We mould plastic toys and assemble them by hand. We want our own running dinosaur robot kit: a battery-driven toy animal that a child clicks together and sets running, for ages eight and up.

1. Volume: 100,000 kits a year.
2. Building: at most 12 pieces for the child, with no tools, no glue and no push over 60 N. The kit must come apart again by hand.
3. Running: at least 0.25 m/s on smooth indoor floors. It must visibly bound, with the body pitching at least 10 degrees in each stride.
4. Size when built: at most 180 mm long, 80 mm wide and 90 mm high, to suit our display carton.
5. Mass: at most 160 g with cells.
6. Supply: two AA cells (IEC LR6, up to 14.5 x 50.5 mm), 3 V. The rated draw is 0.57 W, and one set must last 10 hours.
7. Cells: reached only with a tool, with no fastener that can get lost. A cell put in backwards must do no harm.
8. Abuse: a leg that is held or forced must break nothing and overheat nothing, and the toy must run again afterwards.
9. Falls: it must survive a drop of 0.8 m from a table onto a hard floor.
10. Standards: EN 71-1 and EN 62115.
11. Looks: three colours, without painting. Our machines mould one colour at a time.
12. Labour: soldering is done at one separate bench. The people who close the product don't solder.
13. Cost: at most 4.00 euros from the factory, without cells and packaging.

**Design reasoning**

## What a bounding run asks of the drive

At 160 g the toy weighs 1.57 N. The cells lie about 20 mm ahead of the driven axle and the front support about 102 mm ahead, so the rear carries at most some 80%, or 1.25 N. The drive must lift that once a stride. The other load cases are a held leg, a leg forced by hand and the 0.8 m fall.

## Legs that roll

| Choice | Option | Result |
|---|---|---|
| Gait | Jointed legs on cranks | A crank, a thigh and a shank for each hind leg make 14 pieces, over the limit of 12 |
| | Round driven wheels | Simple, but the body doesn't pitch |
| | **Rigid off-centre legs, free front wheel** | 10 pieces, about 15 degrees of pitch |
| Cells | End to end | Adds 50 mm: 210 mm long |
| | One above the other | Raises the back from 75 to about 90 mm, the limit, before any wall between the cells |
| | **Side by side** | Bay 36 mm wide, all limits kept |
| Motor | Across the body | 33 mm over shaft and terminals, but the trunk is 22.2 mm inside |
| | **Along the body** | Fits, but needs a crown gear |

A crosswise motor would push each front leg out by about 5 mm and lengthen its step back to the wheel.

Each hind leg is a ring of 27.4 mm radius, its centre 18.3 mm from the axle, with a foot. The axle rises to about 46 mm. On the far side the ring alone would let it sink to about 9 mm, and the belly, 14.4 mm below the axle, would strike the floor. A fan-shaped sector of 19.3 mm radius therefore carries the rump there, and leaves about 5 mm under the body. With 105.7 mm between axle and wheel, the pitch is asin(32.6/105.7) - asin(6/105.7) = 14.7 degrees.

Knees and springs are moulded ornament. They cost no assembly.

## Forty-nine to one in a narrow trunk

The worst lift is 1.25 N x 18.3 mm = 23 mN m. Over a turn the mean is 1.25 N x 26.6 mm / 2π = 5.3 mN m.

A size 130 motor turns at 6,250 rpm on 3 V. Two stages would need 63-tooth wheels, 32 mm across, but only about 25 mm lies between belly and battery tray. Three stages fit: 29/9 x 30/9 x 41/9 = 48.9, all of module 0.5.

- **Torque:** behind the resistance of cells and fuse the motor stalls at 1.65 mN m. At 72% efficiency the axle gets 1.65 x 48.9 x 0.72 = 58 mN m, 2.5 times the worst lift.
- **Speed:** the axle turns at 128 rpm unloaded and about 116 under the mean load. Its mean height is about 31.5 mm, so a turn covers 2π x 31.5 = 198 mm. That gives 0.38 m/s without slip.

Every mesh pairs acetal with nylon, which wears less than either on itself. The cost aim rules out separate output bearings. Acetal journals of 8 mm run in 8.2 mm bores moulded into the housing. Even if one side took all of the 5.7 N tooth force and the 1.25 N weight, the pressure would be about 7/(8 x 1.8) = 0.5 MPa.

## When a child grabs a leg

A held leg stalls the motor at 3 V / 6.6 ohm = 0.45 A. A resettable fuse holds 0.2 A and trips by 0.4 A. Below the trip, a stalled motor takes at most 0.4² x 4.2 = 0.67 W.

A forced leg drives the gears backwards, so the output gear sits on a face-tooth clutch under a 12 N spring. With 45 degree teeth at 6.3 mm mean radius it holds 12 x 6.3 = 76 mN m without friction, above the stall. Greased, I estimate slip at 125 mN m, which puts about 12 N on the gear's teeth.

The axle is a flat bar, 3.5 x 2.5 mm. A drive dog pressed on each end is thereby keyed to the other.

## Snaps that let go again

The front legs clip on split pegs of the housing, the hind legs on the dogs. Barbs engage by about 0.4 mm, and their sloped backs release under a firm pull. A peg's prong strains 1.5 x 1.75 x 0.375 / 6.5² = 2.3%, about where ABS yields. For repeated clipping these prongs must become thinner or longer. The thicker dog prongs reach 2.9%, so the dogs are acetal.

Head and tail close round studs on the housing. Their 2 mm pins are gripped by crush ribs at an estimated 8 N each: 40 N for the head's five, 24 N for the tail's three. Notches for a fingernail part them.

## All wiring on one tray

Because soldering stays at its own bench, one tray carries contacts, fuse, switch and motor. Three leads of 0.9 mm join them. The motor's two wedge into forks under the tray, clear of the gears. No lead runs to the housing. A switch is all the control needed, so no circuit board is paid for.

Each plus contact's button lies 0.6 mm behind two shoulders. A cell's nub reaches it, the flat end of a reversed cell doesn't. The lid has a tongue behind and a captive M2 screw in front.

## Materials and processes

| Pieces | Material | Process and what it asks |
|---|---|---|
| Housing halves, tray, lid | ABS, white | Injection moulding; 1.4 mm housing walls, draft, windows under the barbs |
| Legs; wheel, head, tail | ABS, orange; yellow | Injection moulding; one colour a piece, legs hollow from inside |
| Motor pinion, middle gear, ratchet, dogs | Acetal | Injection moulding; gates off the running faces |
| Crown gear, output gear | PA6 | Injection moulding, as above |
| Contacts | Steel DC01, nickel plated | Stamping, with embossed buttons |
| Cell and clutch springs | Spring steel | Coiling |
| Axle | Steel 11SMn30, zinc plated | Sawn from bar drawn to h9; no milling |

The axle's steel is free of lead. 11SMnPb30, the same steel with lead, would need clearance under the toy rules, even plated and shut in. Its lead only eases cutting, and this bar is only sawn.

At 100,000 a year, 19 moulded shapes carry their own moulds. Motor, fuse, capacitor, switch, gear pins, screws and nut are bought.

## From bench to play table

1. At the bench, wire and test the tray.
2. Lay down the right housing. Add gear pins, output group, middle gear and clutch spring, and press on the left dog. I estimate 450 N for this, to be tested.
3. Slide in the tray, add the crown gear, grease, and close with the left half and three screws.
4. The child closes head and tail, clips on the right front leg, the wheel and the left front leg, then both hind legs.
5. An adult fits the cells and the lid.

For service, legs, head and tail come off, and three screws open the housing.

## Check against the brief

| Need | Verdict |
|---|---|
| 1 Volume | Met: moulded, stamped, coiled, sawn or bought pieces throughout |
| 2 Building | 10 pieces: met. Push and release forces: to be tested, once the pegs' prongs are thinner or longer |
| 3 Running | Pitch 14.7 degrees: met. Speed 0.38 m/s calculated: to be tested, as the hard feet may slip |
| 4 Size | Met: 160 x 72 x 81 mm |
| 5 Mass | 138 g estimated: to be weighed |
| 6 Supply | 0.57 W is 0.19 A, so 10 hours take 1.9 Ah: to be tested |
| 7 Cells | Met: tool needed, captive screw, shoulders against reversal |
| 8 Abuse | Fuse and clutch provided; to be tested |
| 9 Fall | To be tested |
| 10 Standards | To be tested, once the finger gap below is dealt with |
| 11 Looks | Met: white, orange and yellow; outside, only the bought switch's knob is black |
| 12 Labour | Met: no soldering in the housing |
| 13 Cost | Not costed: moulds, pieces and labour must be summed against 4.00 euros before release; plain bores, one motor, no board and rigid legs serve it |

Weak spots that are still open:

- The dogs' two flats also let a child fit one hind leg half a turn out. The instructions must show both feet together.
- The crown mesh has little overlap, an estimated contact ratio of 1.1 at mid-tooth. A 0.05 mm thrust gap and a long bore help, but the overlap with all parts at their limits must still be worked out.
- The dogs' grip on the axle is 0.09 mm nominal, but can fall to 0.015 mm at the limits of seat and bar. If the left dog creeps, it rubs on the housing under the clutch spring. The least grip left after the acetal has relaxed must be worked out; if it is too weak, the seats need closer limits or the dog a catch that holds it on the axle.
- Tired cells may not trip the fuse on a held leg. The 0.67 W must then be harmless. In a hot room the fuse may instead trip in normal running, as it holds 0.2 A against a rated 0.19 A. The stalled motor's heat must be measured and the fuse's hold and trip currents checked hot and cold; if either fails, another fuse or motor is needed.
- Measured from the middle, the hind leg starts at 24 mm and the trunk ends at 12.5 mm. The 11.5 mm between them can admit a finger, which the turning leg may push against the battery bay's underside. The stalled leg pushes with 58/45.7 = 1.3 N at the ring's far edge, and harder nearer the axle. This space must still be tried with a test finger. For children over three that finger is 8.6 mm thick, so the 6 mm between ring and bay keep it out there, but the 11.5 mm beneath the bay let it in. Housing or leg must be reshaped to close that gap, or the leg's push near the axle shown to be harmless.

design.py (build123d, millimetres) builds the pieces and their assembly, and ends with product, the parts list, where each made piece names the folder of its shop programs. Its other words: bodies: what moves as one, the first standing still; joins: how the copies of a body hold; joints: a tree, each at 0 in the pose drawn; couples: gears, screws, belts and cables; rolls: how it runs on the floor; springs: their two ends; cables: drawn only; order: each copy with the way it comes from, and how far; show: about six seconds of the product at work; along: threaded on before the wire is fixed; yearly: how many are made in a year; spec: the ratings, loads, sizes and flows of such a product; drives: what moves each axis. Part 1 of 3:

FILE: design.py
"""Runner: a snap-together running animal with one motor, two eccentric hind legs and a free front wheel."""

from functools import cache
from itertools import accumulate
from math import acos, asin, atan2, cos, degrees, dist, hypot, pi, radians, sin, sqrt, tan

from build123d import *


# Side pieces are drawn with X toward the tail, Y up and Z out from the middle to the left; right ones are mirrored.
# An outline is a list of circles (x, y, radius), anticlockwise, joined by tangents; a negative radius is a hollow.
WALL = 1.4
THIN_WALL = 1.3  # legs and tail
RIB = 1.0  # at its free edge
DRAFT = 1.0
RIB_DRAFT = 0.6
LEAD = 0.3  # lead-in chamfers
PRESS, RATCHET_PRESS, CRUSH = 0.04, 0.06, 0.08  # interference: nut, gear pins and switch; the ratchet on the axle; pins between crush ribs
DOG_PRESS = 0.09  # the dogs' grip on the axle holds the clutch spring; their seats are gauged to +-0.045
GRIP = 3.1  # length of a seat without draft
PLAY = 0.12  # the least clearance between two mouldings that slide together
BARB_RAMP, BARB_LAND = 35, 0.15  # a barb's back face, in degrees from its pin, lets go under a firm pull

# Housing, measured from the hind axle
FRONT, REAR, TOP, BELLY = -57, 18, 29, -14.4
MIDDLE = (FRONT + REAR) / 2
TRUNK_HALF, TRUNK_EDGE, TRUNK_CORNER, TRUNK_CORNER_Y, BELLY_R = 12.5, 3.5, 12, -1.3, 220
BULGE_FRONT, BULGE_REAR, BULGE_HALF, BULGE_EDGE, BULGE_CORNER = -51.7, 12, 18, 4, 6.5
BULGE_LOW, BULGE_WAIST, BULGE_WAIST_R = 8.7, 10.1, 200
LID_SEAT, LID_END, TOP_EDGE = 27.4, 8.9, 0.8
DECK = LID_SEAT + PLAY  # underside of the rear deck, under which the lid's tongue slides
SCREWS = [(-52.8, 15.2), (13.5, 15.2), (-20.7, -10)]
SCREW_D, SCREW_L, SCREW_SEAT, SCREW_RECESS, SCREW_HOLE = 2.2, 8, 4, 4.5, 2.4
SCREW_PILOT, SCREW_BOSS, RECESS_BOSS, SPIGOT = 1.5, 4.4, 6.6, 1
BOSS_JOINT = 1.5  # the bosses meet to the left of the parting, so that the wide ones stay clear of the middle gear
LATCH_X, LATCH_W, LATCH_LOW, LATCH_TOP, LATCH_SLIT, LATCH_SLIT_LOW = (-32.2, -8.7), 6.3, 22.2, 25.2, 1, 20.3
LUG_LOW, LUG_TOP, LUG_W, LUG_TOP_W, LUG_OUT, LUG_WALL = 22.4, 26.8, 9.2, 8.4, 21.5, 1.2
BOSS_D, BOSS_OUT, BOSS_RECESS = 15.5, 18.5, 10
BEARING_D, BEARING_COLLAR, BEARING_IN, BEARING_OUT = 8.2, 11, 10, 12.1
PEG_X, PEG_PITCH, PEG_PAD, PEG_PAD_H, PEG_CATCH, PEG_TIP = -44.5, 15, 12.8, 7, 19.3, 21.1
PIN_D, PIN_SLOT, PIN_BARB, PIN_BARB_W, PIN_HOLE, PIN_BAR = 5.1, 1.9, 6, 3.7, 5.25, 0.7  # split pegs and wheel pin
HEAD_STUD_Y, TAIL_STUD_Y = 4, 5.7
STUD_NECK_H, STUD_NECK_HALF, STUD_GAP, STUD_H, STUD_HALF, STUD_T = 4.4, 4.2, 1.5, 7.2, 6.1, 1.4
CRADLE_X, CRADLE_TOP, MOTOR_FLOAT = (-44.5, -36.5), 8, 0.15  # motor ribs

# Motor, size 130
MOTOR_D, MOTOR_FLATS, MOTOR_L, MOTOR_CAP, MOTOR_TABS, MOTOR_TAB_AT = 20.1, 15.1, 25, 5, 2.4, 6.6
MOTOR_BOSS, MOTOR_BOSS_H, SHAFT_D, SHAFT_L = 6.1, 1.6, 2, 5.6
KNURL_D, KNURL_ROOT, KNURL_RIDGES, KNURL_FROM, KNURL_L = 2.08, 1.92, 12, 3.2, 2
MOTOR_FACE, MOTOR_Y = -27.5, 3.3
MOTOR_RPM, MOTOR_RATED, MOTOR_STALL, GEARING_EFFICIENCY = 6250, 0.00055, 0.0026, 0.72  # at 3 V; N m
MOTOR_OHMS, SUPPLY_OHMS = 4.2, 2.4  # the winding; cells and contacts 0.4, fuse 2
CAPACITOR_D, CAPACITOR_T, CAPACITOR_UP, CAPACITOR_BACK, LEG_WIRE = 4, 2, 5.6, 1.2, 0.5
FUSE_D, FUSE_T, FUSE_PITCH, FUSE_X, FUSE_LEG = 7.4, 3, 5.1, 13.5, 7

# Gear train
MODULE, PRESSURE, SHIFT, BACKLASH = 0.5, 20, 0.4, 0.12
PINION_ADDENDUM, MOTOR_ADDENDUM = 0.75, 0.9  # modules; the small pinions' tips are shortened to keep a land
MOTOR_TEETH, CROWN_TEETH, PINION_TEETH, MIDDLE_TEETH, OUTPUT_TEETH = 9, 29, 9, 30, 41
RATIO = CROWN_TEETH / MOTOR_TEETH * MIDDLE_TEETH / PINION_TEETH * OUTPUT_TEETH / PINION_TEETH
HIP_RATED, HIP_STALL = (round(torque * RATIO * GEARING_EFFICIENCY, 3) for torque in (MOTOR_RATED, MOTOR_STALL * MOTOR_OHMS / (MOTOR_OHMS + SUPPLY_OHMS)))
PINION_FROM, PINION_L, GATE_DIMPLE, PINION_BORE = 1.8, 4.9, 0.3, 1.99  # from the motor's face; 12 MPa of hoop stress in the 0.83 wall, and the knurl carries the torque
CROWN_AT = (-17.4, MOTOR_Y)
CROWN_IN, CROWN_OUT, CROWN_TIP, CROWN_ROOT, CROWN_BACK = 7.05, 8.05, 1.95, 3, 4.4
CROWN_NECK, CROWN_PINION_END, CROWN_END, CROWN_NECK_D, CROWN_SLEEVE, CROWN_BORE = 1.3, -2.6, -6.6, 5.8, 3.6, 2.1
# The mesh pushes the crown gear onto its left boss, and it tilts 0.07 more at the teeth: the contact ratio there is 1.3 at the inner end and 1.1 in the middle.
CROWN_THRUST, CROWN_FLOAT = 0.05, 0.2  # to the left and the right boss
MIDDLE_FACE, MIDDLE_BACK, MIDDLE_END = 0.5, -2, -7.6
OUTPUT_HUB_END, OUTPUT_FACE, OUTPUT_BACK, OUTPUT_HUB = -1.8, -3.4, -6.9, 8
GEAR_PIN_D, GEAR_PIN_L, GEAR_BORE, GEAR_BOSS, GEAR_DISH, END_FLOAT = 2, 20, 2.15, 4.4, 0.4, 0.15
GEAR_PIN_FLOOR = TRUNK_HALF - WALL
GEAR_PIN_STOP = GEAR_PIN_L + 0.6 - GEAR_PIN_FLOOR  # the shoulder in the left half; ISO 2338 lets a pin be 0.5 longer
AXLE_W, AXLE_T, AXLE_EDGE, AXLE_L = 3.5, 2.5, 0.4, 27  # a flat bar, drawn to h9: both dogs can only go on in phase
DOG_SLEEVE, DOG_IN, DOG_FLANGE, DOG_FLANGE_T, DOG_JOURNAL = 7.4, 8.6, 10, 1.2, 8

# Slip clutch. The spring presses the output gear onto the ratchet's 45 degree face teeth with 12 N.
CLUTCH_TEETH, CLUTCH_IN, CLUTCH_OUT, CLUTCH_POCKET, CLUTCH_PITCH_Z, CLUTCH_LIFT, CLUTCH_CLEAR = 18, 5.2, 7.4, 7.9, -5.3, 0.6, 0.1
CLUTCH_ROOT = CLUTCH_LIFT / 2 + CLUTCH_CLEAR  # from the teeth's pitch plane to the face that they stand on
SLEEVE_D, SLEEVE_END = 5.8, 0
CLUTCH_SPRING_D, CLUTCH_WIRE, CLUTCH_COILS, CLUTCH_FREE = 7.6, 0.8, 4, 14
CLUTCH_FITTED = DOG_IN - OUTPUT_HUB_END

# Drive dog's end
DOG_D, DOG_FLATS, DOG_BARB, DOG_SLOT, DOG_SLOT_FROM, DOG_CATCH, DOG_TIP = 6.4, 5.3, 7.3, 1.9, 14.7, 21.4, 24

# Cells (IEC LR6), tray and contacts
CELL_D, CELL_L, CELL_NUB, CELL_NUB_H = 14.3, 50.3, 5.1, 1.2
CELL_X, CELL_Y, CELL_Z = -20.1, 7.5, 19.9  # CELL_X: the middle of the bay
TRAY_HALF_L, TRAY_HALF_W, TRAY_TOP, TRAY_WALL, TROUGH_R, TRAY_RIDGE = 28.9, 16.3, 26.1, 1.1, 7.35, 15.2
TRAY_PARTING = 24
HOOK_W, HOOK_TIP_TOP = 5.7, 24.1
NOSE_HALF, NOSE_LOW = 4.7, 23.2
STRIP, BUTTON_D, BUTTON_H = 0.3, 2.4, 0.6
CONTACT_HALF, CONTACT_LOW, CONTACT_TOP, CONTACT_BARB, CONTACT_BITE, CONTACT_BARB_Y, STRAP_LOW = 4.3, -4.8, 3.8, 0.3, 0.05, -2, 1.6  # from the cell's axis
CONTACT_X = TRAY_HALF_L - TRAY_WALL  # from the middle of the bay to the back of a contact
# At plus, two shoulders stand before the button: the nub of an LR6 cell (5.5 across at most, 1 high at least) reaches it, the flat end of a reversed one doesn't.
SHOULDERS_PROUD, PLUS_GAP, MINUS_GAP = 0.6, 6, 7
BUTTON_X = CONTACT_X - STRIP - BUTTON_H
BAY_HALF_L = BUTTON_X - SHOULDERS_PROUD
# At minus, a coil spring: 3.5 N on the cell, 2.5 N on the shortest one, and 940 MPa when a knock shuts it, which the wire springs back from.
CELL_SPRING_D, CELL_WIRE, CELL_COILS, CELL_SPRING_FREE = 4.5, 0.4, 4, 7.8
CELL_SPRING_FITTED = CONTACT_X - STRIP + BUTTON_X - CELL_L
MARK_X, MARK_L, MARK_W, MARK_DEEP = 19, 5, 1.2, 0.2  # polarity signs in the troughs
SCOOP_FROM, SCOOP_TO, SCOOP_R = NOSE_HALF + 0.1, 14, 1.5  # finger scoops in the end walls
TAG_W, TAG_END, TAG_HOLE = 2.4, -11, 1
WIRE_D, WIRE_Z = 0.9, 13.4  # the motor's leads lie side by side in the groove between the troughs, over motor and gears
FORKS, FORK_W, FORK_T, FORK_LOW, FORK_TAPER = (-45, 2), 6, 1.2, 11.9, 5
MOTOR_STOP_LOW, CLIP_W, CLIP_T, CLIP_WRAP, CLIP_LEAD = 9.4, 5, 0.85, 2.1, 0.7  # the clip that carries the motor
BRACKET_END, BRACKET_WALL, BRACKET_GAP = 16, 1.2, 7.2  # the bracket that carries the switch
# The lid's screw is waisted. Its thread is driven once through the lid's 1.6 hole, and after that hangs under it; undone, it lifts the lid's front edge.
LID_SCREW_X, LID_SCREW_D, LID_SCREW_L, LID_SCREW_THREAD, LID_SCREW_WAIST, LID_SCREW_SEAT = -51.9, 2, 4, 2, 1.4, 27.3
LID_RECESS, LID_HOLE, LID_WEB, LID_CLEAR, LID_BOSS = 4.5, 1.6, 0.8, 2.3, 6.6
NUT_AF, NUT_T, NUT_SEAT = 4, 1.6, 24.9  # ISO 4032 M2
TONGUE_HALF, TONGUE_ROOT, TONGUE_REACH, LID_RIB_X = 2.6, 6.4, 2, (-42, 2)

# Slide switch: the knob stands out of the deck
SWITCH_X, SWITCH_L, SWITCH_W, SWITCH_H, SWITCH_TRAVEL, SWITCH_PIN_L = 14.2, 11.6, 4, 5, 2.5, 3.2
KNOB_L, KNOB_W, KNOB_H = 2.5, 2, 4
SWITCH_PLAY = 0.16  # under the deck
SWITCH_BASE = DECK - SWITCH_PLAY - SWITCH_H
SWITCH_RIB_TIP, SWITCH_RIB_LEAD = 4, 0.6  # the housing's ribs under the switch, from the parting

# Hind leg, from its axle and its inner face
HIND_BACK, HIP_TURN = 24, -3  # from the middle of the robot; how the legs stand
RING_OFFSET, RING_ANGLE, RING_R, RING_IN, TREAD, TREAD_EDGE = 18.3, -45, 27.4, 23, 9, 0.7
FAN_R, FAN_RIM, FAN_RIBS, FAN_PITCH, FAN_RIB, FAN_RIB_H = 19.3, 1.5, 7, 20, 1.4, 8.3
HUB_R, HUB_H, HUB_TUBE, HUB_BORE, HUB_NOSE, HUB_RIB_LOW = 9.3, 12, 11.3, 8.4, 9.4, 3
KNEE_R, KNEE_H, ANKLE, ANKLE_R, ANKLE_H, DISC_EDGE = 6.2, 11, (6.5, -37.1), 5.2, 10.2, 0.8
HAUNCH_W, HAUNCH_H, SHANK_R, SHANK_H, SHANK_EDGE = 8.5, 7.2, (4.5, 2.6), 7.8, 2.2
STRUT_ANGLE, STRUT_W, STRUT_H, COLLAR_W, COLLAR_H, COLLAR_ENDS = 12, 7.7, 6.3, 10.6, 7.8, (9.2, 19)
COIL_AT, COIL_PITCH, COILS, COIL_SKEW, COIL_D = 11.5, 3.1, 3, 8, 1.8
SOLE, TOE_X, TOE_R, FOOT_H, FOOT_EDGE = -45.3, -5.8, 2.3, 6.5, 1.5
FOOT = [(TOE_X, SOLE + TOE_R, TOE_R), (7, SOLE + 4.7, 4.7), (7, -38.5, 3.5), (2, -39.3, 3), (-4.6, -41.8, 3.5)]

# Front leg, from its front peg; "along" runs down the leg
LEG_SLOPE, LEG_L, LEG_KNEE = 27.2, 64.2, 37.1
SHOULDER_R, SHOULDER_OUT, SHOULDER_EDGE, SHOULDER_RECESS, PEG_TUBE = 5.8, 21.6, 1.3, 6.8, 7.8
THIGH_R, THIGH_END_R, THIGH_L, THIGH_OUT, THIGH_CROWN = 7.4, 3.9, 25.2, 18.5, (60, 13, 6.4)
SHIN_W, SHIN_OUT, FRONT_KNEE_R, FRONT_KNEE_OUT = 8.5, 16.4, 7, 17.2
JOG, JOG_OUT = (42.5, 50.5), (43.5, 52)  # where the inner and the outer face of the shin step in toward the wheel
GUSSET_AT, GUSSET_T, GUSSET_END = 1.8, 1.4, (55, 8.2)
CUP_IN, CUP_OUT, CUP_R, CUP_RIM, CUP_DISH, CUP_DISH_FLOOR, CUP_STEP, CUP_WELL, CUP_FLOOR = 3.1, 10.4, 11.7, 8.2, 7, 4.9, 8.8, 3.8, 7.7
CUP_HUB, CUP_HUB_D, WHEEL_PIN_TIP, WHEEL_PIN_SLOT_FROM, WHEEL_PIN_CORE, WHEEL_JOURNAL = 4.1, 9.6, 9.6, 0.5, 2.6, 6.3
WHEEL_PIN_CATCH = CUP_FLOOR + 0.05
LOOP_AT, LOOP_R, LOOP_W, LOOP_H, LOOP_TURN, LOOP_SWEEP, LOOP_RINGS = (5.6, -6.2), 6.3, 4.4, 4.4, -8, 205, (-104, -68, -32)
WHEEL_R, WHEEL_HALF, WHEEL_HUB_D, WHEEL_HUB_HALF, WHEEL_BORE, WHEEL_RIBS, WHEEL_RIB_HALF = 13.3, 2.7, 9.2, 3.9, 6.5, 6, 2.2

# Head, from its stud. Skull: a point of the profile, where it ends on the flat cheek, and how full the round between them is
SKULL = [
    (-36, 0, -36.5, 2.4, 9), (-31.7, 1.7, -33.7, 3.7, 9), (-30.2, 5, -32.6, 6.2, 8), (-28, 9.6, -30.2, 11.2, 8),
    (-23.5, 13.8, -25, 16.2, 8), (-17.6, 16, -18.3, 18.7, 8), (-12, 16.7, -15.3, 19.4, 7), (-9.5, 18.3, -14.5, 20, 5),
    (-9.2, 22, -14.4, 21.2, 4.5), (-10.6, 25.4, -14.8, 22.2, 4.5), (-14, 26.9, -16.2, 22.5, 5), (-20.5, 27.1, -20.7, 22.4, 5),
    (-28.7, 26, -27.6, 21.3, 5), (-36, 23.8, -33.8, 19.3, 5), (-43.5, 20, -39.4, 16.5, 5), (-49.4, 15.5, -43.4, 13.6, 4.2),
    (-54.4, 11, -45.9, 10.8, 3.3), (-55.5, 7.8, -46.4, 8.8, 3), (-54.7, 4.6, -45.9, 6.2, 2.9), (-53.2, 1, -45, 3.4, 2.9),
    (-51.7, -2.1, -44.2, 1.6, 3.1), (-49, -2.9, -43, 1, 3.8), (-43.5, -1.7, -40.6, 1.4, 6)]
SKULL_HALF, SKULL_DRAFT, LIP_PROUD, LIP_EDGE = 13.1, 2, 0.7, 0.3
LIP = [(-58.2, 0.4, 1), (-39.9, 8.3, 4.1), (-52.9, 18.3, -12), (-59, 2.4, 1)]
EAR = [(-34.6, 21, 2), (-24.6, 23.5, 2), (-27.1, 29.4, 3.3), (-22.8, 19.8, 13.7)]
EAR_IN, EAR_OUT, EAR_RIM, EAR_EDGE = 4, 8.2, 1.5, 0.6
JAW, JAW_HALF, JAW_EDGE = (-28.2, 13.5, 11.1), 8.5, 3.5
NECK_AT, NECK_ANGLE, NECK_W, NECK_HALF, RUFF_W, RUFF_HALF = (-15.2, 8), -23, 7.3, 4.5, 11, 6.5
CHEST = [(-3.5, -6.9, 3.4), (-4, 9.4, 3.9), (0, 1.7, 12.5)]
CHEST_HALF, CHEST_EDGE = 10.5, 2.2
HEAD_PINS = [(-42.5, 4), (-30.5, 17), (-24.5, 8.5), (-14.5, 21.8), (-7.3, 2)]
STUD_RIB_Y = 4.4  # ribs over and under the stud's flange, to carry a push on nose or tail
CHEST_RIBS = [[(0, -STUD_RIB_Y), (-12, -STUD_RIB_Y)], [(0, STUD_RIB_Y), (-4.2, STUD_RIB_Y), HEAD_PINS[-1]]]
HEAD_TIES = [(HEAD_PINS[1], (-32.9, 24.3)), (HEAD_PINS[3], (-14.9, 26.3))]  # ribs from the two upper posts to the crown
DOWEL_D, DOWEL_L, DOWEL_POST, DOWEL_SOCKET = 2, 2.8, 2.8, 4
DOWEL_BORE, CRUSH_RIBS, CRUSH_LAND, CRUSH_FROM = 2.15, 3, 0.05, 1.3
RIM_H, RIM_IN, RIM_PLAY = 0.7, 0.7, 0.1  # the stepped rim of the left halves, and its rebate in the right ones
NAIL_L, NAIL_HALF, HEAD_NAIL, TAIL_NAIL = 5, 0.5, (-40, -0.9, 13), (4.7, -6.3, 52)  # notches under chin and rump to part the halves

# Tail, from its stud
TAIL_OUTER, TAIL_TIP, TAIL_INNER = (10.3, 15.2, 18.2), (22, 23, 4.3), (9.4, 14.4, -10.8)
TAIL = [(4.8, 0.3, 3.3), TAIL_OUTER, TAIL_TIP, TAIL_INNER]
TAIL_HALF, TAIL_EDGE = 5.9, 2.3
TAIL_RINGS, TAIL_RING_FROM, TAIL_RING_PITCH, TAIL_RING_D = 11, 20, 10, 1.2
RUMP = [(1.8, -7.4, 1.7), (-0.2, 0, 9.2), (1.8, 7.4, 1.7)]
RUMP_HALF, RUMP_EDGE = 8, 1.2
RUMP_RIBS = [[(0, y), (9, y)] for y in (-STUD_RIB_Y, STUD_RIB_Y)]
TAIL_PINS = [TAIL_TIP[:2], (23.1, 8.7), (5.3, 0.2)]


def polar(radius, angle, centre=(0, 0)):
    return centre[0] + radius * cos(radians(angle)), centre[1] + radius * sin(radians(angle))


def bearing(a, b):
    return degrees(atan2(b[1] - a[1], b[0] - a[0]))


def slope(angle):
    return tan(radians(angle))


def corner(a, to_a, b, to_b):
    """The point that lies to_a from a and to_b from b, on the left of the way from a to b."""
    d = dist(a, b)
    return polar(to_a, bearing(a, b) + degrees(acos((to_a**2 + d**2 - to_b**2) / (2 * to_a * d))), a)


def along(distance, across=0):
    """A place on the front leg's centre line."""
    return polar(across, LEG_SLOPE + 90, polar(-distance, LEG_SLOPE))


MIDDLE_AT = corner((0, 0), MODULE * (OUTPUT_TEETH + PINION_TEETH) / 2, CROWN_AT, MODULE * (MIDDLE_TEETH + PINION_TEETH) / 2)
RING_AT = polar(RING_OFFSET, RING_ANGLE)
WHEEL_AT = polar(-LEG_L, LEG_SLOPE, (PEG_X, 0))
PEGS = [(PEG_X, 0), (PEG_X + PEG_PITCH, 0)]
CENTRE_MIN, CENTRE_MAX = (Align.CENTER, Align.CENTER, Align.MIN), (Align.CENTER, Align.CENTER, Align.MAX)


# ---------------------------------------------------------------- moulded features


def outline(circles, inset=0):
    """The face inside a belt laid round the circles."""
    circles = [(x, y, r - inset) for x, y, r in circles]
    if len(circles) == 1:
        return Face(Wire.make_circle(circles[0][2], Plane((*circles[0][:2], 0))))
    pairs = list(zip(circles, circles[1:] + circles[:1]))
    normals = [bearing(a, b) - degrees(acos((a[2] - b[2]) / dist(a[:2], b[:2]))) for a, b in pairs]
    edges = []
    for (a, b), before, after in zip(pairs, normals[-1:] + normals, normals):
        turn = (after - before) % 360 - (360 if a[2] < 0 else 0)
        edges.append(Edge.make_three_point_arc(*(polar(a[2], before + turn * t, a) for t in (0, 0.5, 1))))
        edges.append(Edge.make_line(polar(a[2], after, a), polar(b[2], after, b)))
    return Face(Wire(edges))


def oblong(x0, x1, y0, y1, r=0.3):
    return [(x0 + r, y0 + r, r), (x1 - r, y0 + r, r), (x1 - r, y1 - r, r), (x0 + r, y1 - r, r)]


def pad(circles, base, tip, edge=0, inset=0, draft=DRAFT):
    """An outline drawn from base to tip with draft, its tip rounded by edge; with inset, the room inside such a wall."""
    way = 1 if tip > base else -1
    tip -= way * max(inset, 0)
    with BuildPart() as solid:
        add(Solid.make_loft([Pos(0, 0, z) * outline(circles, inset + abs(z - base) * slope(draft)).outer_wire() for z in (base, tip)], ruled=True))
        if edge - inset > 0.1:
            fillet(solid.faces().sort_by(Axis.Z)[-1 if way > 0 else 0].edges(), edge - inset)
    return solid.part


def post(at, d, base, tip, edge=0, draft=DRAFT):
    return pad([(*at[:2], d / 2)], base, tip, edge, draft=draft)


def rib(a, b, thickness, root, tip):
    """A rib from a to b, of that thickness at its free edge."""
    r = thickness / 2 + abs(tip - root) * slope(RIB_DRAFT)
    return pad([(*a, r), (*b, r)], root, tip, draft=RIB_DRAFT)


def turned(profile, at=(0, 0)):
    """A (radius, z) profile revolved about Z."""
    with BuildPart() as solid:
        with BuildSketch(Plane.XZ):
            Polygon(*profile, align=None)
        revolve(axis=Axis.Z)
    return Pos(*at[:2]) * solid.part


def bore(at, d, mouth, floor, draft=0):
    """A hole with a lead-in at its mouth; with draft, d is its size at the floor."""
    way = 1 if floor > mouth else -1
    r = d / 2 + abs(floor - mouth) * slope(draft)
    return turned([(0, mouth), (r + LEAD, mouth), (r, mouth + way * LEAD), (d / 2, floor), (0, floor)], at)


def hexagon(across_flats, z0, z1):
    with BuildPart() as prism:
        with BuildSketch(Plane.XY.offset(z0)):
            RegularPolygon(across_flats / 2, 6, major_radius=False)
        extrude(amount=z1 - z0)
    return prism.part


def axle_section(grow=0):
    return oblong(-AXLE_T / 2 - grow, AXLE_T / 2 + grow, -AXLE_W / 2 - grow, AXLE_W / 2 + grow, AXLE_EDGE + grow)


def axle_seat(mouth, floor, press):
    """A press seat for the flat axle, with a lead-in."""
    way = 1 if floor > mouth else -1
    with BuildPart() as seat:
        add(pad(axle_section(-press / 2), mouth, floor, draft=0))
        add(pad(axle_section(LEAD - press / 2), mouth, mouth + way * LEAD, draft=45))
    return seat.part


def arch(width, base, top, r):
    """A drafted section with its two upper corners rounded."""
    lean = (top - base) * slope(DRAFT)
    with BuildSketch() as section:
        Polygon((-width / 2, base), (width / 2, base), (width / 2 - lean, top), (lean - width / 2, top), align=None)
        fillet(section.vertices().group_by(Axis.Y)[-1], r)
    return section.sketch


def barrel(at, angle, start, end, width, top, r, inset=0, edge=0):
    """A round-backed bar on z = 0, from start to end along a line through at; both ends have draft."""
    section = arch(width - 2 * inset, 0, top - inset, r - inset)
    with BuildPart() as solid:
        extrude(Plane.YZ.offset(start - 1) * section, end - start + 2, dir=(1, 0, 0))
        add(pad(oblong(start + inset, end - inset, -width, width), 0, top + 1), mode=Mode.INTERSECT)
        if edge and not inset:
            ends = solid.faces().sort_by(Axis.X)
            fillet([e for end_face in (ends[0], ends[-1]) for e in end_face.edges() if e.center().Z > 0.1], edge)
    return Pos(*at) * Rot(0, 0, angle) * solid.part


def hoop(a, b, base, top, r, d):
    """A half-round bead of diameter d over a round-backed bar that is as wide as a to b."""
    sunk, lean = 0.15, (top - base) * slope(2)
    half = dist(a, b) / 2 - sunk
    with BuildPart() as solid:
        with BuildLine(Plane.XZ) as path:
            FilletPolyline((-half, base - 0.5), (lean - half, top - sunk), (half - lean, top - sunk), (half, base - 0.5), radius=r - sunk - lean)
        with BuildSketch(Plane(path.wire() @ 0, z_dir=path.wire() % 0)):
            Circle(d / 2)
        sweep(path=path.wire())
        split(bisect_by=Plane.XY.offset(base))
    return Pos((a[0] + b[0]) / 2, (a[1] + b[1]) / 2) * Rot(0, 0, bearing(a, b)) * solid.part


def pin_slot(at, tip, floor):
    return pad(oblong(at[0] - PIN_SLOT / 2, at[0] + PIN_SLOT / 2, at[1] - PIN_D, at[1] + PIN_D), tip, floor, draft=RIB_DRAFT)


def barb_crest(d, over, catch, tip):
    """Where a barb's back ramp ends."""
    return catch + (1 if tip > catch else -1) * (over - d) / 2 / slope(BARB_RAMP)


def barb_pair(d, over, catch, tip):
    """Barbs toward +X and -X. Each is an arc of its pin's own radius, so that all of it clears the hole at one deflection."""
    way, out, crest = 1 if tip > catch else -1, (over - d) / 2, barb_crest(d, over, catch, tip)
    foot = catch - way * 0.1 / slope(BARB_RAMP)
    with BuildPart() as barb:
        add(turned([(0, foot), (d / 2 - out - 0.1, foot), (d / 2, crest), (d / 2, crest + way * BARB_LAND), (d / 2 - out - 0.2, tip), (0, tip)], (out, 0)))
        split(bisect_by=Plane.YZ.offset(PIN_SLOT / 4))
    return [barb.part, Rot(0, 0, 180) * barb.part]


def split_pin(at, root, slot_floor, catch, tip):
    """A slotted pin with a barb on each prong, toward +X and -X."""
    way = 1 if tip > root else -1
    with BuildPart() as pin:
        add(barb_pair(PIN_D, PIN_BARB, catch, tip))
        Box(2 * PIN_BARB, PIN_BARB_W, 100, mode=Mode.INTERSECT)
        add(turned([(0, root), (PIN_D / 2 + abs(catch - root) * slope(RIB_DRAFT), root), (PIN_D / 2, catch), (PIN_D / 2, tip - way * 0.8), (PIN_D / 2 - 0.5, tip), (0, tip)]))
        add(pin_slot((0, 0), tip, slot_floor), mode=Mode.SUBTRACT)
    return Pos(*at) * pin.part


def barb_windows(at, mouth, catch):
    """The two openings beside a split pin through which the mould reaches under its barbs."""
    grow = abs(catch - mouth) * slope(DRAFT)
    half, out = PIN_BARB_W / 2 + 0.1 + grow, PIN_D / 2 + 0.9 + grow
    with BuildPart() as windows:
        add(pad(oblong(-out, out, -half, half, half - 0.5), mouth, catch))
        add(post((0, 0), PIN_D - 0.04, catch, mouth, draft=RIB_DRAFT), mode=Mode.SUBTRACT)
    return Pos(*at) * windows.part


def mirrored(half):
    with BuildPart() as other:
        add(half)
        mirror(about=Plane.XY, mode=Mode.REPLACE)
    return other.part


# ---------------------------------------------------------------- housing


def above(y, x0=FRONT - 9, x1=REAR + 9):
    """All that lies over a top face of the housing, which falls by its draft from the parting."""
    out = LUG_OUT * slope(RIB_DRAFT)
    return pad(oblong(x0 - out, x1 + out, y - out, TOP + 20), LUG_OUT, -1, draft=RIB_DRAFT)


def housing_body(inset=0):
    """Trunk and battery bulge as one solid; with inset, the room inside them."""
    high = TOP + 10
    trunk = [(FRONT + TRUNK_CORNER, TRUNK_CORNER_Y, TRUNK_CORNER), (MIDDLE, BELLY + BELLY_R, BELLY_R), (REAR - TRUNK_CORNER, TRUNK_CORNER_Y, TRUNK_CORNER),
             (REAR - 5, high, 5), (FRONT + 5, high, 5)]
    bulge = [(BULGE_FRONT + BULGE_CORNER, BULGE_LOW + BULGE_CORNER, BULGE_CORNER), ((BULGE_FRONT + BULGE_REAR) / 2, BULGE_WAIST - BULGE_WAIST_R, -BULGE_WAIST_R),
             (BULGE_REAR - BULGE_CORNER, BULGE_LOW + BULGE_CORNER, BULGE_CORNER), (BULGE_REAR - 5, high, 5), (BULGE_FRONT + 5, high, 5)]
    with BuildPart() as body:
        for circles, base, tip, edge in ((trunk, 0, TRUNK_HALF, TRUNK_EDGE), (bulge, TRUNK_HALF - 4, BULGE_HALF, BULGE_EDGE)):
            with BuildPart():
                add(pad(circles, base, tip, edge, inset))
                add(above(DECK if inset else TOP + 0.1), mode=Mode.SUBTRACT)
                if not inset:
                    fillet([e for e in faces().sort_by(Axis.Y)[-1].edges() if e.center().Z > base + 0.1], TOP_EDGE)
    return body.part


def stud_section(height, half, x0, x1):
    """Half of an oblong with round ends that stands across the parting from x0 to x1."""
    return barrel((0, 0), 0, min(x0, x1), max(x0, x1), height, half, height / 2 - 0.3)


def housing_notches():
    """The notch for the tray's nose and the switch slot, both open to the parting."""
    return [pad(oblong(FRONT - 1, FRONT + WALL + 1, NOSE_LOW - 0.1, LID_SEAT + 1), 0, NOSE_HALF + 0.1, draft=RIB_DRAFT),
            pad(oblong(SWITCH_X - KNOB_W / 2 - 0.4, SWITCH_X + KNOB_W / 2 + 0.4, LID_SEAT - 1, TOP + 1), 0, (KNOB_L + SWITCH_TRAVEL) / 2 + 0.4, 0.7)]


def motor_cradle():
    """Two ribs that take the can, two stops before it and one behind it."""
    floor, back = TRUNK_HALF - 1, MOTOR_FACE - MOTOR_L
    with BuildPart() as can:
        with BuildSketch(Plane.YZ.offset(back)):
            with Locations((MOTOR_Y, 0)):
                Circle(MOTOR_D / 2 + 0.02)
                Trapezoid(MOTOR_FLATS + 0.5, MOTOR_D + 1, 90 - DRAFT, mode=Mode.INTERSECT)
        extrude(amount=MOTOR_L)
    with BuildPart() as cradle:
        for x in CRADLE_X:
            add(rib((x, BELLY), (x, CRADLE_TOP - RIB / 2), RIB, floor, 0))
        add(can.part, mode=Mode.SUBTRACT)
        stop = MOTOR_FACE + RIB / 2 + MOTOR_FLOAT
        add(rib((stop, BELLY), (stop, -PIN_BARB_W / 2 - 1), RIB, floor, 0))
        add(rib((stop, MOTOR_Y + MOTOR_BOSS / 2 + 0.7), (stop, CRADLE_TOP), RIB, floor, 0))
        add(rib((FRONT, MOTOR_Y - 5), (back - RIB / 2 - MOTOR_FLOAT, MOTOR_Y - 5), RIB, floor, 0))
    return cradle.part


def switch_cradle():
    """A stepped rib from the rear screw's boss to the deck. It stands under and beside the switch's bracket, and takes a push on the knob."""
    ledge, end = SWITCH_BASE - BRACKET_WALL - PLAY, SWITCH_L / 2 + BRACKET_WALL + PLAY
    with BuildPart() as cradle:
        add(rib((SWITCH_X, SCREWS[1][1]), (SWITCH_X, DECK + RIB / 2), RIB, TRUNK_HALF - 1, SWITCH_RIB_TIP))
        with BuildSketch(Plane.YZ.offset(SWITCH_X)):
            Polygon((ledge - SWITCH_RIB_LEAD, SWITCH_RIB_TIP), (TOP, SWITCH_RIB_TIP), (TOP, end), (ledge, end), (ledge, SWITCH_RIB_TIP + SWITCH_RIB_LEAD), align=None)
        extrude(amount=RIB, both=True, mode=Mode.SUBTRACT)
    return cradle.part


def lug(inset, r):
    """The outline of the slotted lug over the axle, which narrows upward."""
    corners = ((-1, LUG_W, LUG_LOW + inset + r), (1, LUG_W, LUG_LOW + inset + r), (1, LUG_TOP_W, LUG_TOP - inset - r), (-1, LUG_TOP_W, LUG_TOP - inset - r))
    return [(way * (width / 2 - inset - r), y, r) for way, width, y in corners]


@cache
def housing_half():
    """What both halves have."""
    with BuildPart() as room:
        add(housing_body(WALL))
        add([motor_cradle(), switch_cradle()], mode=Mode.SUBTRACT)
        add(post((0, 0), BEARING_COLLAR, TRUNK_HALF - 1, BEARING_IN), mode=Mode.SUBTRACT)
        shelf = NOSE_LOW - RIB / 2 - 0.2  # under the lid's nut, so that the screw can't push it in among the wiring
        add(rib((FRONT, shelf), (LID_SCREW_X + 0.6, shelf), RIB, TRUNK_HALF - 1, LID_CLEAR / 2 + 0.2), mode=Mode.SUBTRACT)
    with BuildPart() as half:
        add(housing_body())
        add(above(LID_SEAT, x1=LID_END), mode=Mode.SUBTRACT)
        # Studs for head and tail, cored from inside
        for x, y, way in ((FRONT, HEAD_STUD_Y, -1), (REAR, TAIL_STUD_Y, 1)):
            with Locations((x, y)):
                add(stud_section(STUD_NECK_H, STUD_NECK_HALF, -way, way * (STUD_GAP + 0.5)))
                add(stud_section(STUD_H, STUD_HALF, way * STUD_GAP, way * (STUD_GAP + STUD_T)))
                add(stud_section(STUD_NECK_H - 2.4, STUD_NECK_HALF - 1.2, -way * 2, way * STUD_GAP), mode=Mode.SUBTRACT)
        # Axle boss, peg pad and slotted lug
        add(post((0, 0), BOSS_D, TRUNK_HALF - 0.5, BOSS_OUT, 0.6))
        add(pad(oblong(PEG_X - 1.5, PEG_X + PEG_PITCH + 1.5, -PEG_PAD_H / 2, PEG_PAD_H / 2, 1), TRUNK_HALF - 0.5, PEG_PAD))
        add(pad(lug(0, 0.8), BULGE_HALF - 0.5, LUG_OUT, 0.3))
        add(pad(lug(LUG_WALL, 0.2), LUG_OUT, BULGE_HALF), mode=Mode.SUBTRACT)
        add([room.part, *housing_notches()], mode=Mode.SUBTRACT)
        # Plain bearing, and the recess for the leg's hub
        add([bore((0, 0), BEARING_D, BEARING_IN, BOSS_OUT), post((0, 0), BOSS_RECESS + 0.2, BOSS_OUT, BEARING_OUT)], mode=Mode.SUBTRACT)
        # Latch windows, each with two slits
        with BuildSketch(Plane.XY.offset(BULGE_HALF)):
            for x in LATCH_X:
                with Locations((x, (LATCH_LOW + LATCH_TOP) / 2)):
                    RectangleRounded(LATCH_W, LATCH_TOP - LATCH_LOW, 0.4)
                with Locations((x, (LATCH_SLIT_LOW + LATCH_TOP) / 2)), GridLocations(LATCH_W - LATCH_SLIT, 0, 2, 1):
                    RectangleRounded(LATCH_SLIT, LATCH_TOP - LATCH_SLIT_LOW, 0.4)
        extrude(amount=-WALL, mode=Mode.SUBTRACT)
        # Split pegs for the front leg
        for at in PEGS:
            add(split_pin(at, TRUNK_HALF - 0.5, PEG_PAD, PEG_CATCH, PEG_TIP))
            add(barb_windows(at, TRUNK_HALF - WALL - 0.5, PEG_CATCH), mode=Mode.SUBTRACT)
    return half.part


def screw_bosses(d, tip):
    """The three bosses, each run into the wall beside it."""
    with BuildPart() as bosses:
        for (x, y), (dx, dy) in zip(SCREWS, ((-4, 0), (4, 0), (0, -4))):
            r = d / 2 + (BULGE_HALF - tip) * slope(RIB_DRAFT)
            add(pad([(x, y, r), (x + dx, y + dy, r * 0.6)], BULGE_HALF, tip, draft=RIB_DRAFT))
        add(housing_body(WALL / 2), mode=Mode.INTERSECT)
    return bosses.part


def make_left_housing():
    with BuildPart() as half:
        add(housing_half())
        add(screw_bosses(RECESS_BOSS, BOSS_JOINT))
        for at in SCREWS:
            add(post(at, SCREW_RECESS + 2 * (BULGE_HALF - SCREW_SEAT) * slope(RIB_DRAFT), BULGE_HALF, SCREW_SEAT, draft=RIB_DRAFT), mode=Mode.SUBTRACT)
            add([post(at, SCREW_HOLE, BOSS_JOINT, SCREW_SEAT, draft=0), bore(at, SCREW_BOSS - 0.2, BOSS_JOINT, BOSS_JOINT + SPIGOT)], mode=Mode.SUBTRACT)
        # Gear pin bosses; the middle gear's is halved where it passes the crown gear
        for at, tip in ((CROWN_AT, CROWN_BACK + CROWN_THRUST), (MIDDLE_AT, CROWN_BACK + 1)):
            add(post(at, GEAR_BOSS + 0.2, TRUNK_HALF - 1, tip, draft=RIB_DRAFT))
        with BuildPart():
            add(post(MIDDLE_AT, GEAR_BOSS, CROWN_BACK + 1, MIDDLE_FACE + END_FLOAT, draft=RIB_DRAFT))
            split(bisect_by=Plane((*MIDDLE_AT, 0), z_dir=(*polar(1, bearing(CROWN_AT, MIDDLE_AT)), -slope(DRAFT))))
        for at, mouth in ((CROWN_AT, CROWN_BACK + CROWN_THRUST), (MIDDLE_AT, MIDDLE_FACE + END_FLOAT)):
            add([bore(at, GEAR_PIN_D + PLAY / 2, mouth, GEAR_PIN_STOP, RIB_DRAFT), post(at, GEAR_PIN_D - 0.8, GEAR_PIN_STOP, GEAR_PIN_FLOOR)], mode=Mode.SUBTRACT)
        # Rib behind the crown gear's rim, which a knock can't push out of mesh
        x = CROWN_AT[0] - CROWN_IN
        add(rib((x, MOTOR_Y - 1.5), (x, MOTOR_Y + 1.5), RIB, TRUNK_HALF - 1, CROWN_BACK + END_FLOAT))
    return half.part


def make_right_housing():
    with BuildPart() as half:
        add(housing_half())
        add(screw_bosses(SCREW_BOSS, 0))
        for at in SCREWS:
            add([post(at, SCREW_BOSS - 0.02, 0, -BOSS_JOINT, draft=RIB_DRAFT), post(at, SCREW_BOSS - 0.4, -BOSS_JOINT, -BOSS_JOINT - SPIGOT, 0.2, draft=0)])  # the spigot locates the left half
            add(bore(at, SCREW_PILOT, -BOSS_JOINT - SPIGOT, TRUNK_HALF - 2.5, RIB_DRAFT), mode=Mode.SUBTRACT)
        for at, tip in ((CROWN_AT, CROWN_FLOAT - CROWN_END), (MIDDLE_AT, END_FLOAT - MIDDLE_END)):
            add(post(at, GEAR_BOSS + 0.2, TRUNK_HALF - 1, tip, draft=RIB_DRAFT))
            # Six flats hold the pin upright until the left half shuts it in
            add([post(at, GEAR_PIN_D + 2 * LEAD, tip, tip + 2 * LEAD, draft=30), Pos(*at) * hexagon(GEAR_PIN_D - PRESS, tip, GEAR_PIN_FLOOR)], mode=Mode.SUBTRACT)
    return mirrored(half.part)


# ---------------------------------------------------------------- battery tray, lid and contacts (X toward the tail, Z up, from the axle)


TAG_X, TAG_Z = CELL_X + CONTACT_X - STRIP / 2, CELL_Z + TAG_END + TAG_W / 2  # the solder eyes
FUSE_Z = TAG_Z - TAG_HOLE / 2 - FUSE_PITCH / 2
MOTOR_STOP_X = MOTOR_FACE + FORK_T / 2
POLES = [(way, side, way == side) for way in (-1, 1) for side in (-1, 1)]  # end of the bay, cell, and whether it is a plus


def troughs(r, half_length):
    """Two half-round troughs side by side with all that lies over them."""
    axis = CELL_Z - CELL_D / 2 + TROUGH_R
    with BuildPart() as solid:
        with BuildSketch(Plane.YZ.offset(CELL_X)):
            with Locations((-CELL_Y, axis), (CELL_Y, axis)):
                Circle(r)
            lean = CELL_Y + r * cos(radians(2))
            low = axis - r * sin(radians(2))
            Polygon((-lean, low), (lean, low), (lean + (TOP - low) * slope(2), TOP), (-lean - (TOP - low) * slope(2), TOP), align=None)
            with Locations((0, TRAY_RIDGE + TROUGH_R - r)):
                Rectangle(2 * CELL_Y, 8, align=(Align.CENTER, Align.MIN))
        extrude(amount=half_length, both=True)
    return solid.part


def tag_slots():
    return [pad(oblong(CELL_X + BAY_HALF_L - 0.3, CELL_X + CONTACT_X + 0.02, y - TAG_W / 2 - 0.3, y + TAG_W / 2 + 0.3), CELL_Z + CONTACT_LOW, CELL_Z - CELL_D / 2 - 2, draft=RIB_DRAFT) for y in (-CELL_Y, CELL_Y)]


def contact_slot(way, y, gap):
    """A dovetail that grips a contact by its barbs, and opens into the bay between two shoulders."""
    low, r = CELL_Z + CONTACT_LOW, 0.15
    wide = CONTACT_HALF + CONTACT_BARB - CONTACT_BITE + (TRAY_TOP - CELL_Z - CONTACT_BARB_Y) * slope(RIB_DRAFT)
    back = CONTACT_X + 0.02 + (TRAY_TOP - low) * slope(RIB_DRAFT)
    flank = [(BAY_HALF_L + 0.7, gap / 2 - r), (CONTACT_X - STRIP - 0.05, wide - r), (back - r, wide - r)]
    corners = [(x, -w) for x, w in flank] + flank[::-1]
    x0, x1 = sorted(CELL_X + way * x for x in (BAY_HALF_L - 1, CONTACT_X - 0.1))
    return [pad([(CELL_X + way * x, y + way * w, r) for x, w in corners], TRAY_TOP, low, draft=RIB_DRAFT),
            pad(oblong(x0, x1, y - gap / 2 - 0.1, y + gap / 2 + 0.1), TRAY_TOP, low, draft=RIB_DRAFT)]


def polarity_signs():
    """A plus or minus sunk into the trough before each contact."""
    with BuildPart() as signs:
        with BuildSketch(Plane.XY.offset(CELL_Z - CELL_D / 2 - 1)):
            for way, side, plus in POLES:
                with Locations((CELL_X + way * MARK_X, side * CELL_Y)):
                    Rectangle(MARK_L, MARK_W)
                    if plus:
                        Rectangle(MARK_W, MARK_L)
        extrude(amount=3)
        add(troughs(TROUGH_R + MARK_DEEP, TRAY_HALF_L), mode=Mode.INTERSECT)
    return signs.part


def motor_clip():
    """Two arms that reach round the can, a little past its middle."""
    r, high, low = MOTOR_D / 2, CELL_Z - CELL_D / 2 + 1.5, MOTOR_Y - CLIP_WRAP - CLIP_LEAD
    x, out, barb = sum(CRADLE_X) / 2, r + CLIP_T + (high - MOTOR_Y) * slope(RIB_DRAFT), sqrt(r**2 - CLIP_WRAP**2)
    with BuildPart() as clip:
        for y0, y1 in ((-out, -CELL_Y), (CELL_Y, out)):
            add(pad(oblong(x - CLIP_W / 2, x + CLIP_W / 2, y0, y1), high, low, draft=RIB_DRAFT))
        with BuildSketch(Plane.YZ.offset(x)):
            with Locations((0, MOTOR_Y)):
                Circle(r)
            Polygon((-r - 0.25, low), (r + 0.25, low), (barb, low + CLIP_LEAD), (-barb, low + CLIP_LEAD), align=None)
        extrude(amount=CLIP_W, both=True, mode=Mode.SUBTRACT)
    return clip.part


def switch_seat():
    """The room in which the switch is gripped by its ends; it is open toward the tail."""
    half = (SWITCH_L - PRESS) / 2
    with BuildPart() as seat:
        with BuildSketch(Plane.YZ.offset(SWITCH_X - SWITCH_W / 2)):
            Polygon((0, SWITCH_BASE), (half, SWITCH_BASE), (half, TRAY_TOP - 2 * LEAD), (half + LEAD, TRAY_TOP), (0, TRAY_TOP), align=None)
            mirror(about=Plane.YZ)
        extrude(amount=SWITCH_W + 1)
    return seat.part

def switch_bracket():
    """Two arms from the tray's rear wall, each with a ledge under the switch and a stop before it."""
    root, low = CELL_X + TRAY_HALF_L - 0.5, SWITCH_BASE - BRACKET_WALL
    with BuildPart() as bracket:
        for tip in (low, TRAY_TOP):
            add(pad(oblong(root, BRACKET_END, BRACKET_GAP / 2, SWITCH_L / 2 + BRACKET_WALL), TRAY_PARTING, tip, draft=RIB_DRAFT))
        for mouth in (low, TRAY_TOP):
            add(pad(oblong(root - 1, SWITCH_X - SWITCH_W / 2 - BRACKET_WALL, 0, SWITCH_L / 2), TRAY_PARTING, mouth, draft=-RIB_DRAFT), mode=Mode.SUBTRACT)
        mirror(about=Plane.XZ)
        add(switch_seat(), mode=Mode.SUBTRACT)
    return bracket.part


def make_battery_tray():
    """It carries all that is wired: contacts, fuse, switch, motor and leads."""
    plan = oblong(CELL_X - TRAY_HALF_L, CELL_X + TRAY_HALF_L, -TRAY_HALF_W, TRAY_HALF_W, 1.6)
    with BuildPart() as bay:
        add(troughs(TROUGH_R, TRAY_HALF_L))
        add(pad(oblong(CELL_X - BAY_HALF_L - 0.06, CELL_X + BAY_HALF_L + 0.06, -20, 20), TRAY_TOP + 0.1, 10, draft=RIB_DRAFT), mode=Mode.INTERSECT)
    with BuildPart() as tray:
        add([pad(plan, TRAY_PARTING, 10, draft=RIB_DRAFT), pad(plan, TRAY_PARTING, TRAY_TOP, draft=RIB_DRAFT)])
        add(troughs(TROUGH_R + TRAY_WALL, TRAY_HALF_L + 1), mode=Mode.INTERSECT)
        add([motor_clip(), switch_bracket()])
        # Finger scoops, which bare the ends of the cells
        with BuildSketch(Plane.YZ.offset(CELL_X)):
            with Locations(*[(side * (SCOOP_FROM + SCOOP_TO) / 2, TRAY_PARTING) for side in (-1, 1)]):
                RectangleRounded(SCOOP_TO - SCOOP_FROM, 4 * SCOOP_R, SCOOP_R, align=(Align.CENTER, Align.MIN))
        extrude(amount=TRAY_HALF_L + 2.1, both=True, mode=Mode.SUBTRACT)
        # Nose: shows in the front wall and carries the lid's nut
        with Locations((FRONT + 0.1, 0, NOSE_LOW)):
            Box(CELL_X - TRAY_HALF_L - FRONT + 0.5, 2 * NOSE_HALF, TRAY_TOP - NOSE_LOW, align=(Align.MIN, Align.CENTER, Align.MIN))
        with BuildSketch(Plane.XY.offset(NUT_SEAT)):
            with Locations((LID_SCREW_X, 0)):
                RegularPolygon((NUT_AF - PRESS) / 2, 6, major_radius=False, rotation=30)
        extrude(amount=NOSE_LOW - NUT_SEAT, mode=Mode.SUBTRACT)
        add(bore((LID_SCREW_X, 0), LID_CLEAR, TRAY_TOP, NUT_SEAT), mode=Mode.SUBTRACT)
        # Four hooks that lie in the latch windows
        hook = [(TRAY_HALF_W - 0.5, LATCH_LOW + 0.05), (BULGE_HALF - 0.4, LATCH_LOW + 0.05), (BULGE_HALF - 0.1, LATCH_LOW + 0.4), (BULGE_HALF - 0.1, HOOK_TIP_TOP),
                (BULGE_HALF - 0.9, LATCH_TOP - PLAY), (TRAY_HALF_W - 0.5, LATCH_TOP - PLAY)]
        for x in LATCH_X:
            with BuildSketch(Plane.YZ.offset(x)):
                Polygon(*hook, align=None)
                mirror(about=Plane.YZ)
            extrude(amount=HOOK_W / 2, both=True)
        # Three forks across the groove, in which the motor's leads wedge; the motor's face butts against the middle one
        for x, low in (*[(x, FORK_LOW) for x in FORKS], (MOTOR_STOP_X, MOTOR_STOP_LOW)):
            add(pad(oblong(x - FORK_T / 2, x + FORK_T / 2, -FORK_W / 2, FORK_W / 2), TRAY_RIDGE - 0.5, low, draft=RIB_DRAFT))
            with BuildSketch(Plane.YZ.offset(x)):
                flank = [(WIRE_D + (WIRE_Z - z) * slope(FORK_TAPER), z) for z in (low, TRAY_RIDGE - TRAY_WALL)]
                Polygon(*flank, *[(-y, z) for y, z in reversed(flank)], align=None)
            extrude(amount=FORK_T, both=True, mode=Mode.SUBTRACT)
        add([bay.part, polarity_signs()], mode=Mode.SUBTRACT)
        # Slots for the contacts, and the notch for the bridge's strap
        for way, side, plus in POLES:
            add(contact_slot(way, side * CELL_Y, PLUS_GAP if plus else MINUS_GAP), mode=Mode.SUBTRACT)
        add(pad(oblong(CELL_X - CONTACT_X - 0.1, CELL_X - BAY_HALF_L + 1, -CELL_Y, CELL_Y), TRAY_TOP, CELL_Z + STRAP_LOW - PLAY, draft=RIB_DRAFT), mode=Mode.SUBTRACT)
        add(tag_slots(), mode=Mode.SUBTRACT)
    return tray.part


def make_lid():
    with BuildPart() as lid:
        add(pad(oblong(FRONT + 0.1, MIDDLE, -TRUNK_HALF, TRUNK_HALF, TRUNK_EDGE), LID_SEAT, TOP, TOP_EDGE))
        add(pad(oblong(BULGE_FRONT + 0.1, REAR, -BULGE_HALF, BULGE_HALF, BULGE_EDGE), LID_SEAT, TOP, TOP_EDGE))
        split(bisect_by=Plane.YZ.offset(LID_END - 0.1), keep=Keep.BOTTOM)
        # Tongue under the rear deck, and two ribs inside the side walls
        with BuildSketch(Plane.XZ):
            tip = LID_END + TONGUE_REACH
            Polygon((TONGUE_ROOT, TRAY_TOP + 0.1), (tip, TRAY_TOP + 0.1), (tip, LID_SEAT - LEAD), (tip - 2 * LEAD, LID_SEAT), (TONGUE_ROOT, LID_SEAT), align=None)
        extrude(amount=TONGUE_HALF, both=True)
        for way in (-1, 1):
            y = way * (BULGE_HALF - WALL - RIB / 2 - 0.15)
            add(rib((LID_RIB_X[0], y), (LID_RIB_X[1], y), RIB, LID_SEAT, TRAY_TOP + 0.1))
        # Screw boss: recess for the head, the web that keeps the screw, and room for its thread as it backs out
        at = (LID_SCREW_X, 0)
        add(post(at, LID_BOSS, LID_SEAT, TRAY_TOP))
        add([post(at, LID_RECESS, TOP, LID_SCREW_SEAT), post(at, LID_HOLE, TOP, TRAY_TOP, draft=0), post(at, LID_CLEAR, TRAY_TOP, LID_SCREW_SEAT - LID_WEB)], mode=Mode.SUBTRACT)
    return lid.part


def contact_edge(x, way):
    """The edge of a contact plate about x, on that side, from the bottom up past its barb."""
    steps = [(-0.6, CONTACT_LOW), (0, CONTACT_LOW + 0.6), (0, CONTACT_BARB_Y - 1.5), (CONTACT_BARB, CONTACT_BARB_Y - 0.3), (CONTACT_BARB, CONTACT_BARB_Y + 0.3), (0, CONTACT_BARB_Y + 0.5)]
    return [(x + way * (CONTACT_HALF + out), y) for out, y in steps]


def outer_edge(x):
    return [*contact_edge(x, 1), (x + CONTACT_HALF, CONTACT_TOP - 0.6), (x + CONTACT_HALF - 0.6, CONTACT_TOP)]


TERMINAL_EDGE = [(TAG_W / 2 - 0.4, TAG_END), (TAG_W / 2, TAG_END + 0.4), (TAG_W / 2, CONTACT_LOW), *outer_edge(0)]
BRIDGE_EDGE = [(CELL_Y - CONTACT_HALF, STRAP_LOW), *reversed(contact_edge(CELL_Y, -1)), *outer_edge(CELL_Y)]


def contact_plate(edge, buttons):
    """A plate with a button embossed for each cell: the nub bears on it at plus, and it centres the spring at minus."""
    with BuildPart() as plate:
        with BuildSketch():
            Polygon(*edge, *[(-x, y) for x, y in reversed(edge)], align=None)
        extrude(amount=STRIP)
        for x in buttons:
            for z, mode in ((STRIP, Mode.ADD), (0, Mode.SUBTRACT)):
                with Locations((x, 0, z)):
                    Cone(BUTTON_D / 2 + BUTTON_H, BUTTON_D / 2, BUTTON_H, align=CENTRE_MIN, mode=mode)
    return plate.part


def make_terminal_contact():
    with BuildPart() as contact:
        add(contact_plate(TERMINAL_EDGE, [0]))
        with Locations((0, TAG_END + TAG_W / 2)):
            Hole(TAG_HOLE / 2)  # solder eye
    return contact.part


def make_bridge_contact():
    with BuildPart() as contact:
        add(contact_plate(BRIDGE_EDGE, [-CELL_Y, CELL_Y]))
    return contact.part


def coil_spring(outer, wire, fitted):
    with BuildPart() as spring:
        Cylinder(outer / 2, fitted, align=CENTRE_MIN)
        Cylinder(outer / 2 - wire, fitted, align=CENTRE_MIN, mode=Mode.SUBTRACT)
    return spring.part


def make_cell_spring():
    return coil_spring(CELL_SPRING_D, CELL_WIRE, CELL_SPRING_FITTED)


# ---------------------------------------------------------------- gear train


def tooth_half_angle(teeth, shift, r):
    """Half the angle, in degrees, that an involute tooth takes up at radius r."""
    pitch = MODULE * teeth / 2
    base = pitch * cos(radians(PRESSURE))
    there = acos(base / max(r, base))
    thickness = MODULE * (pi / 2 + 2 * shift * slope(PRESSURE)) - BACKLASH / 2
    return degrees(thickness / 2 / pitch + slope(PRESSURE) - radians(PRESSURE) - tan(there) + there)


def gear_radii(teeth, shift, addendum=1):
    """Root and tip radius."""
    line = MODULE * (teeth / 2 + shift)
    return line - 1.25 * MODULE, line + MODULE * addendum


def spur(teeth, shift, z0, z1, addendum=1):
    """Involute teeth from z0 to z1, the first one on +X; the roots are fully rounded below the base circle."""
    root, tip = gear_radii(teeth, shift, addendum)
    start = MODULE * teeth / 2 * cos(radians(PRESSURE))
    edges = []
    for k in range(teeth):
        at = lambda r, side, n=k: polar(r, n * 360 / teeth + side * tooth_half_angle(teeth, shift, r))
        for side in (-1, 1):
            edges.append(Edge.make_three_point_arc(*(at(r, side) for r in (start, (start + tip) / 2, tip))))
        edges += [Edge.make_line(at(tip, -1), at(tip, 1)), Edge.make_three_point_arc(at(start, 1), at(root, 0, k + 0.5), at(start, -1, k + 1))]
    return Solid.extrude(Pos(0, 0, z0) * Face(Wire(edges)), (0, 0, z1 - z0))


def dish(hub, rim, face, deep):
    """A recess in the side of a wheel, between hub and rim. On crown and middle gear it sinks the gates below the thrust face."""
    return turned([(hub, face), (rim, face), (rim - 0.2, face - deep), (hub + 0.2, face - deep)])


MIDDLE_DISH = gear_radii(PINION_TEETH, SHIFT, PINION_ADDENDUM)[1] + 0.2, gear_radii(MIDDLE_TEETH, -SHIFT)[0] - 1.2
CROWN_DISH, OUTPUT_DISH = (GEAR_BOSS / 2 + 0.6, CROWN_IN - 1.4), (OUTPUT_HUB / 2 + 0.2, CLUTCH_POCKET - 0.4)


def make_motor_pinion():
    """Its closed end stops on the shaft and takes a central gate in a dimple, so that no weld line runs along the bore."""
    with BuildPart() as pinion:
        add(spur(MOTOR_TEETH, SHIFT, 0, PINION_L, MOTOR_ADDENDUM))
        add([bore((0, 0), PINION_BORE, 0, SHAFT_L - PINION_FROM), post((0, 0), SHAFT_D, PINION_L, PINION_L - GATE_DIMPLE, draft=30)], mode=Mode.SUBTRACT)
    return pinion.part


def crown_tooth():
    """At each radius the crown gear is the rack that the motor's pinion rolls on there."""
    sections = []
    for r in (CROWN_IN, CROWN_OUT):
        roll = r * MOTOR_TEETH / CROWN_TEETH
        flank = tan(acos(MODULE * MOTOR_TEETH / 2 * cos(radians(PRESSURE)) / roll))
        half = radians(180 / MOTOR_TEETH - tooth_half_angle(MOTOR_TEETH, SHIFT, roll)) * roll - BACKLASH / 2
        points = [(r, side * (half + (z - roll) * flank), z) for side, z in ((-1, CROWN_ROOT), (-1, CROWN_TIP), (1, CROWN_TIP), (1, CROWN_ROOT))]
        sections.append(Wire.make_polygon(points))
    return Solid.make_loft(sections, ruled=True)


def make_crown_gear():
    tooth, rim = crown_tooth(), CROWN_OUT + 0.1
    with BuildPart() as gear:
        add(post((0, 0), 2 * rim, CROWN_BACK, CROWN_ROOT))
        add(dish(*CROWN_DISH, CROWN_BACK, GEAR_DISH), mode=Mode.SUBTRACT)
        with PolarLocations(0, CROWN_TEETH):
            add(tooth)
        add([post((0, 0), CROWN_NECK_D, CROWN_ROOT, CROWN_NECK), spur(PINION_TEETH, SHIFT, CROWN_PINION_END, CROWN_NECK, PINION_ADDENDUM)])
        add(post((0, 0), CROWN_SLEEVE, CROWN_PINION_END, CROWN_END, draft=RIB_DRAFT))  # a long bore keeps it from tilting
        add(bore((0, 0), CROWN_BORE, CROWN_BACK, CROWN_END), mode=Mode.SUBTRACT)
    return gear.part


def make_middle_gear():
    with BuildPart() as gear:
        add(spur(MIDDLE_TEETH, -SHIFT, MIDDLE_BACK, MIDDLE_FACE))
        add([dish(*MIDDLE_DISH, MIDDLE_FACE, GEAR_DISH), dish(*MIDDLE_DISH, MIDDLE_BACK, -GEAR_DISH)], mode=Mode.SUBTRACT)
        add(spur(PINION_TEETH, SHIFT, MIDDLE_END, MIDDLE_BACK, PINION_ADDENDUM))
        add(bore((0, 0), GEAR_BORE, MIDDLE_END, MIDDLE_FACE), mode=Mode.SUBTRACT)
    return gear.part
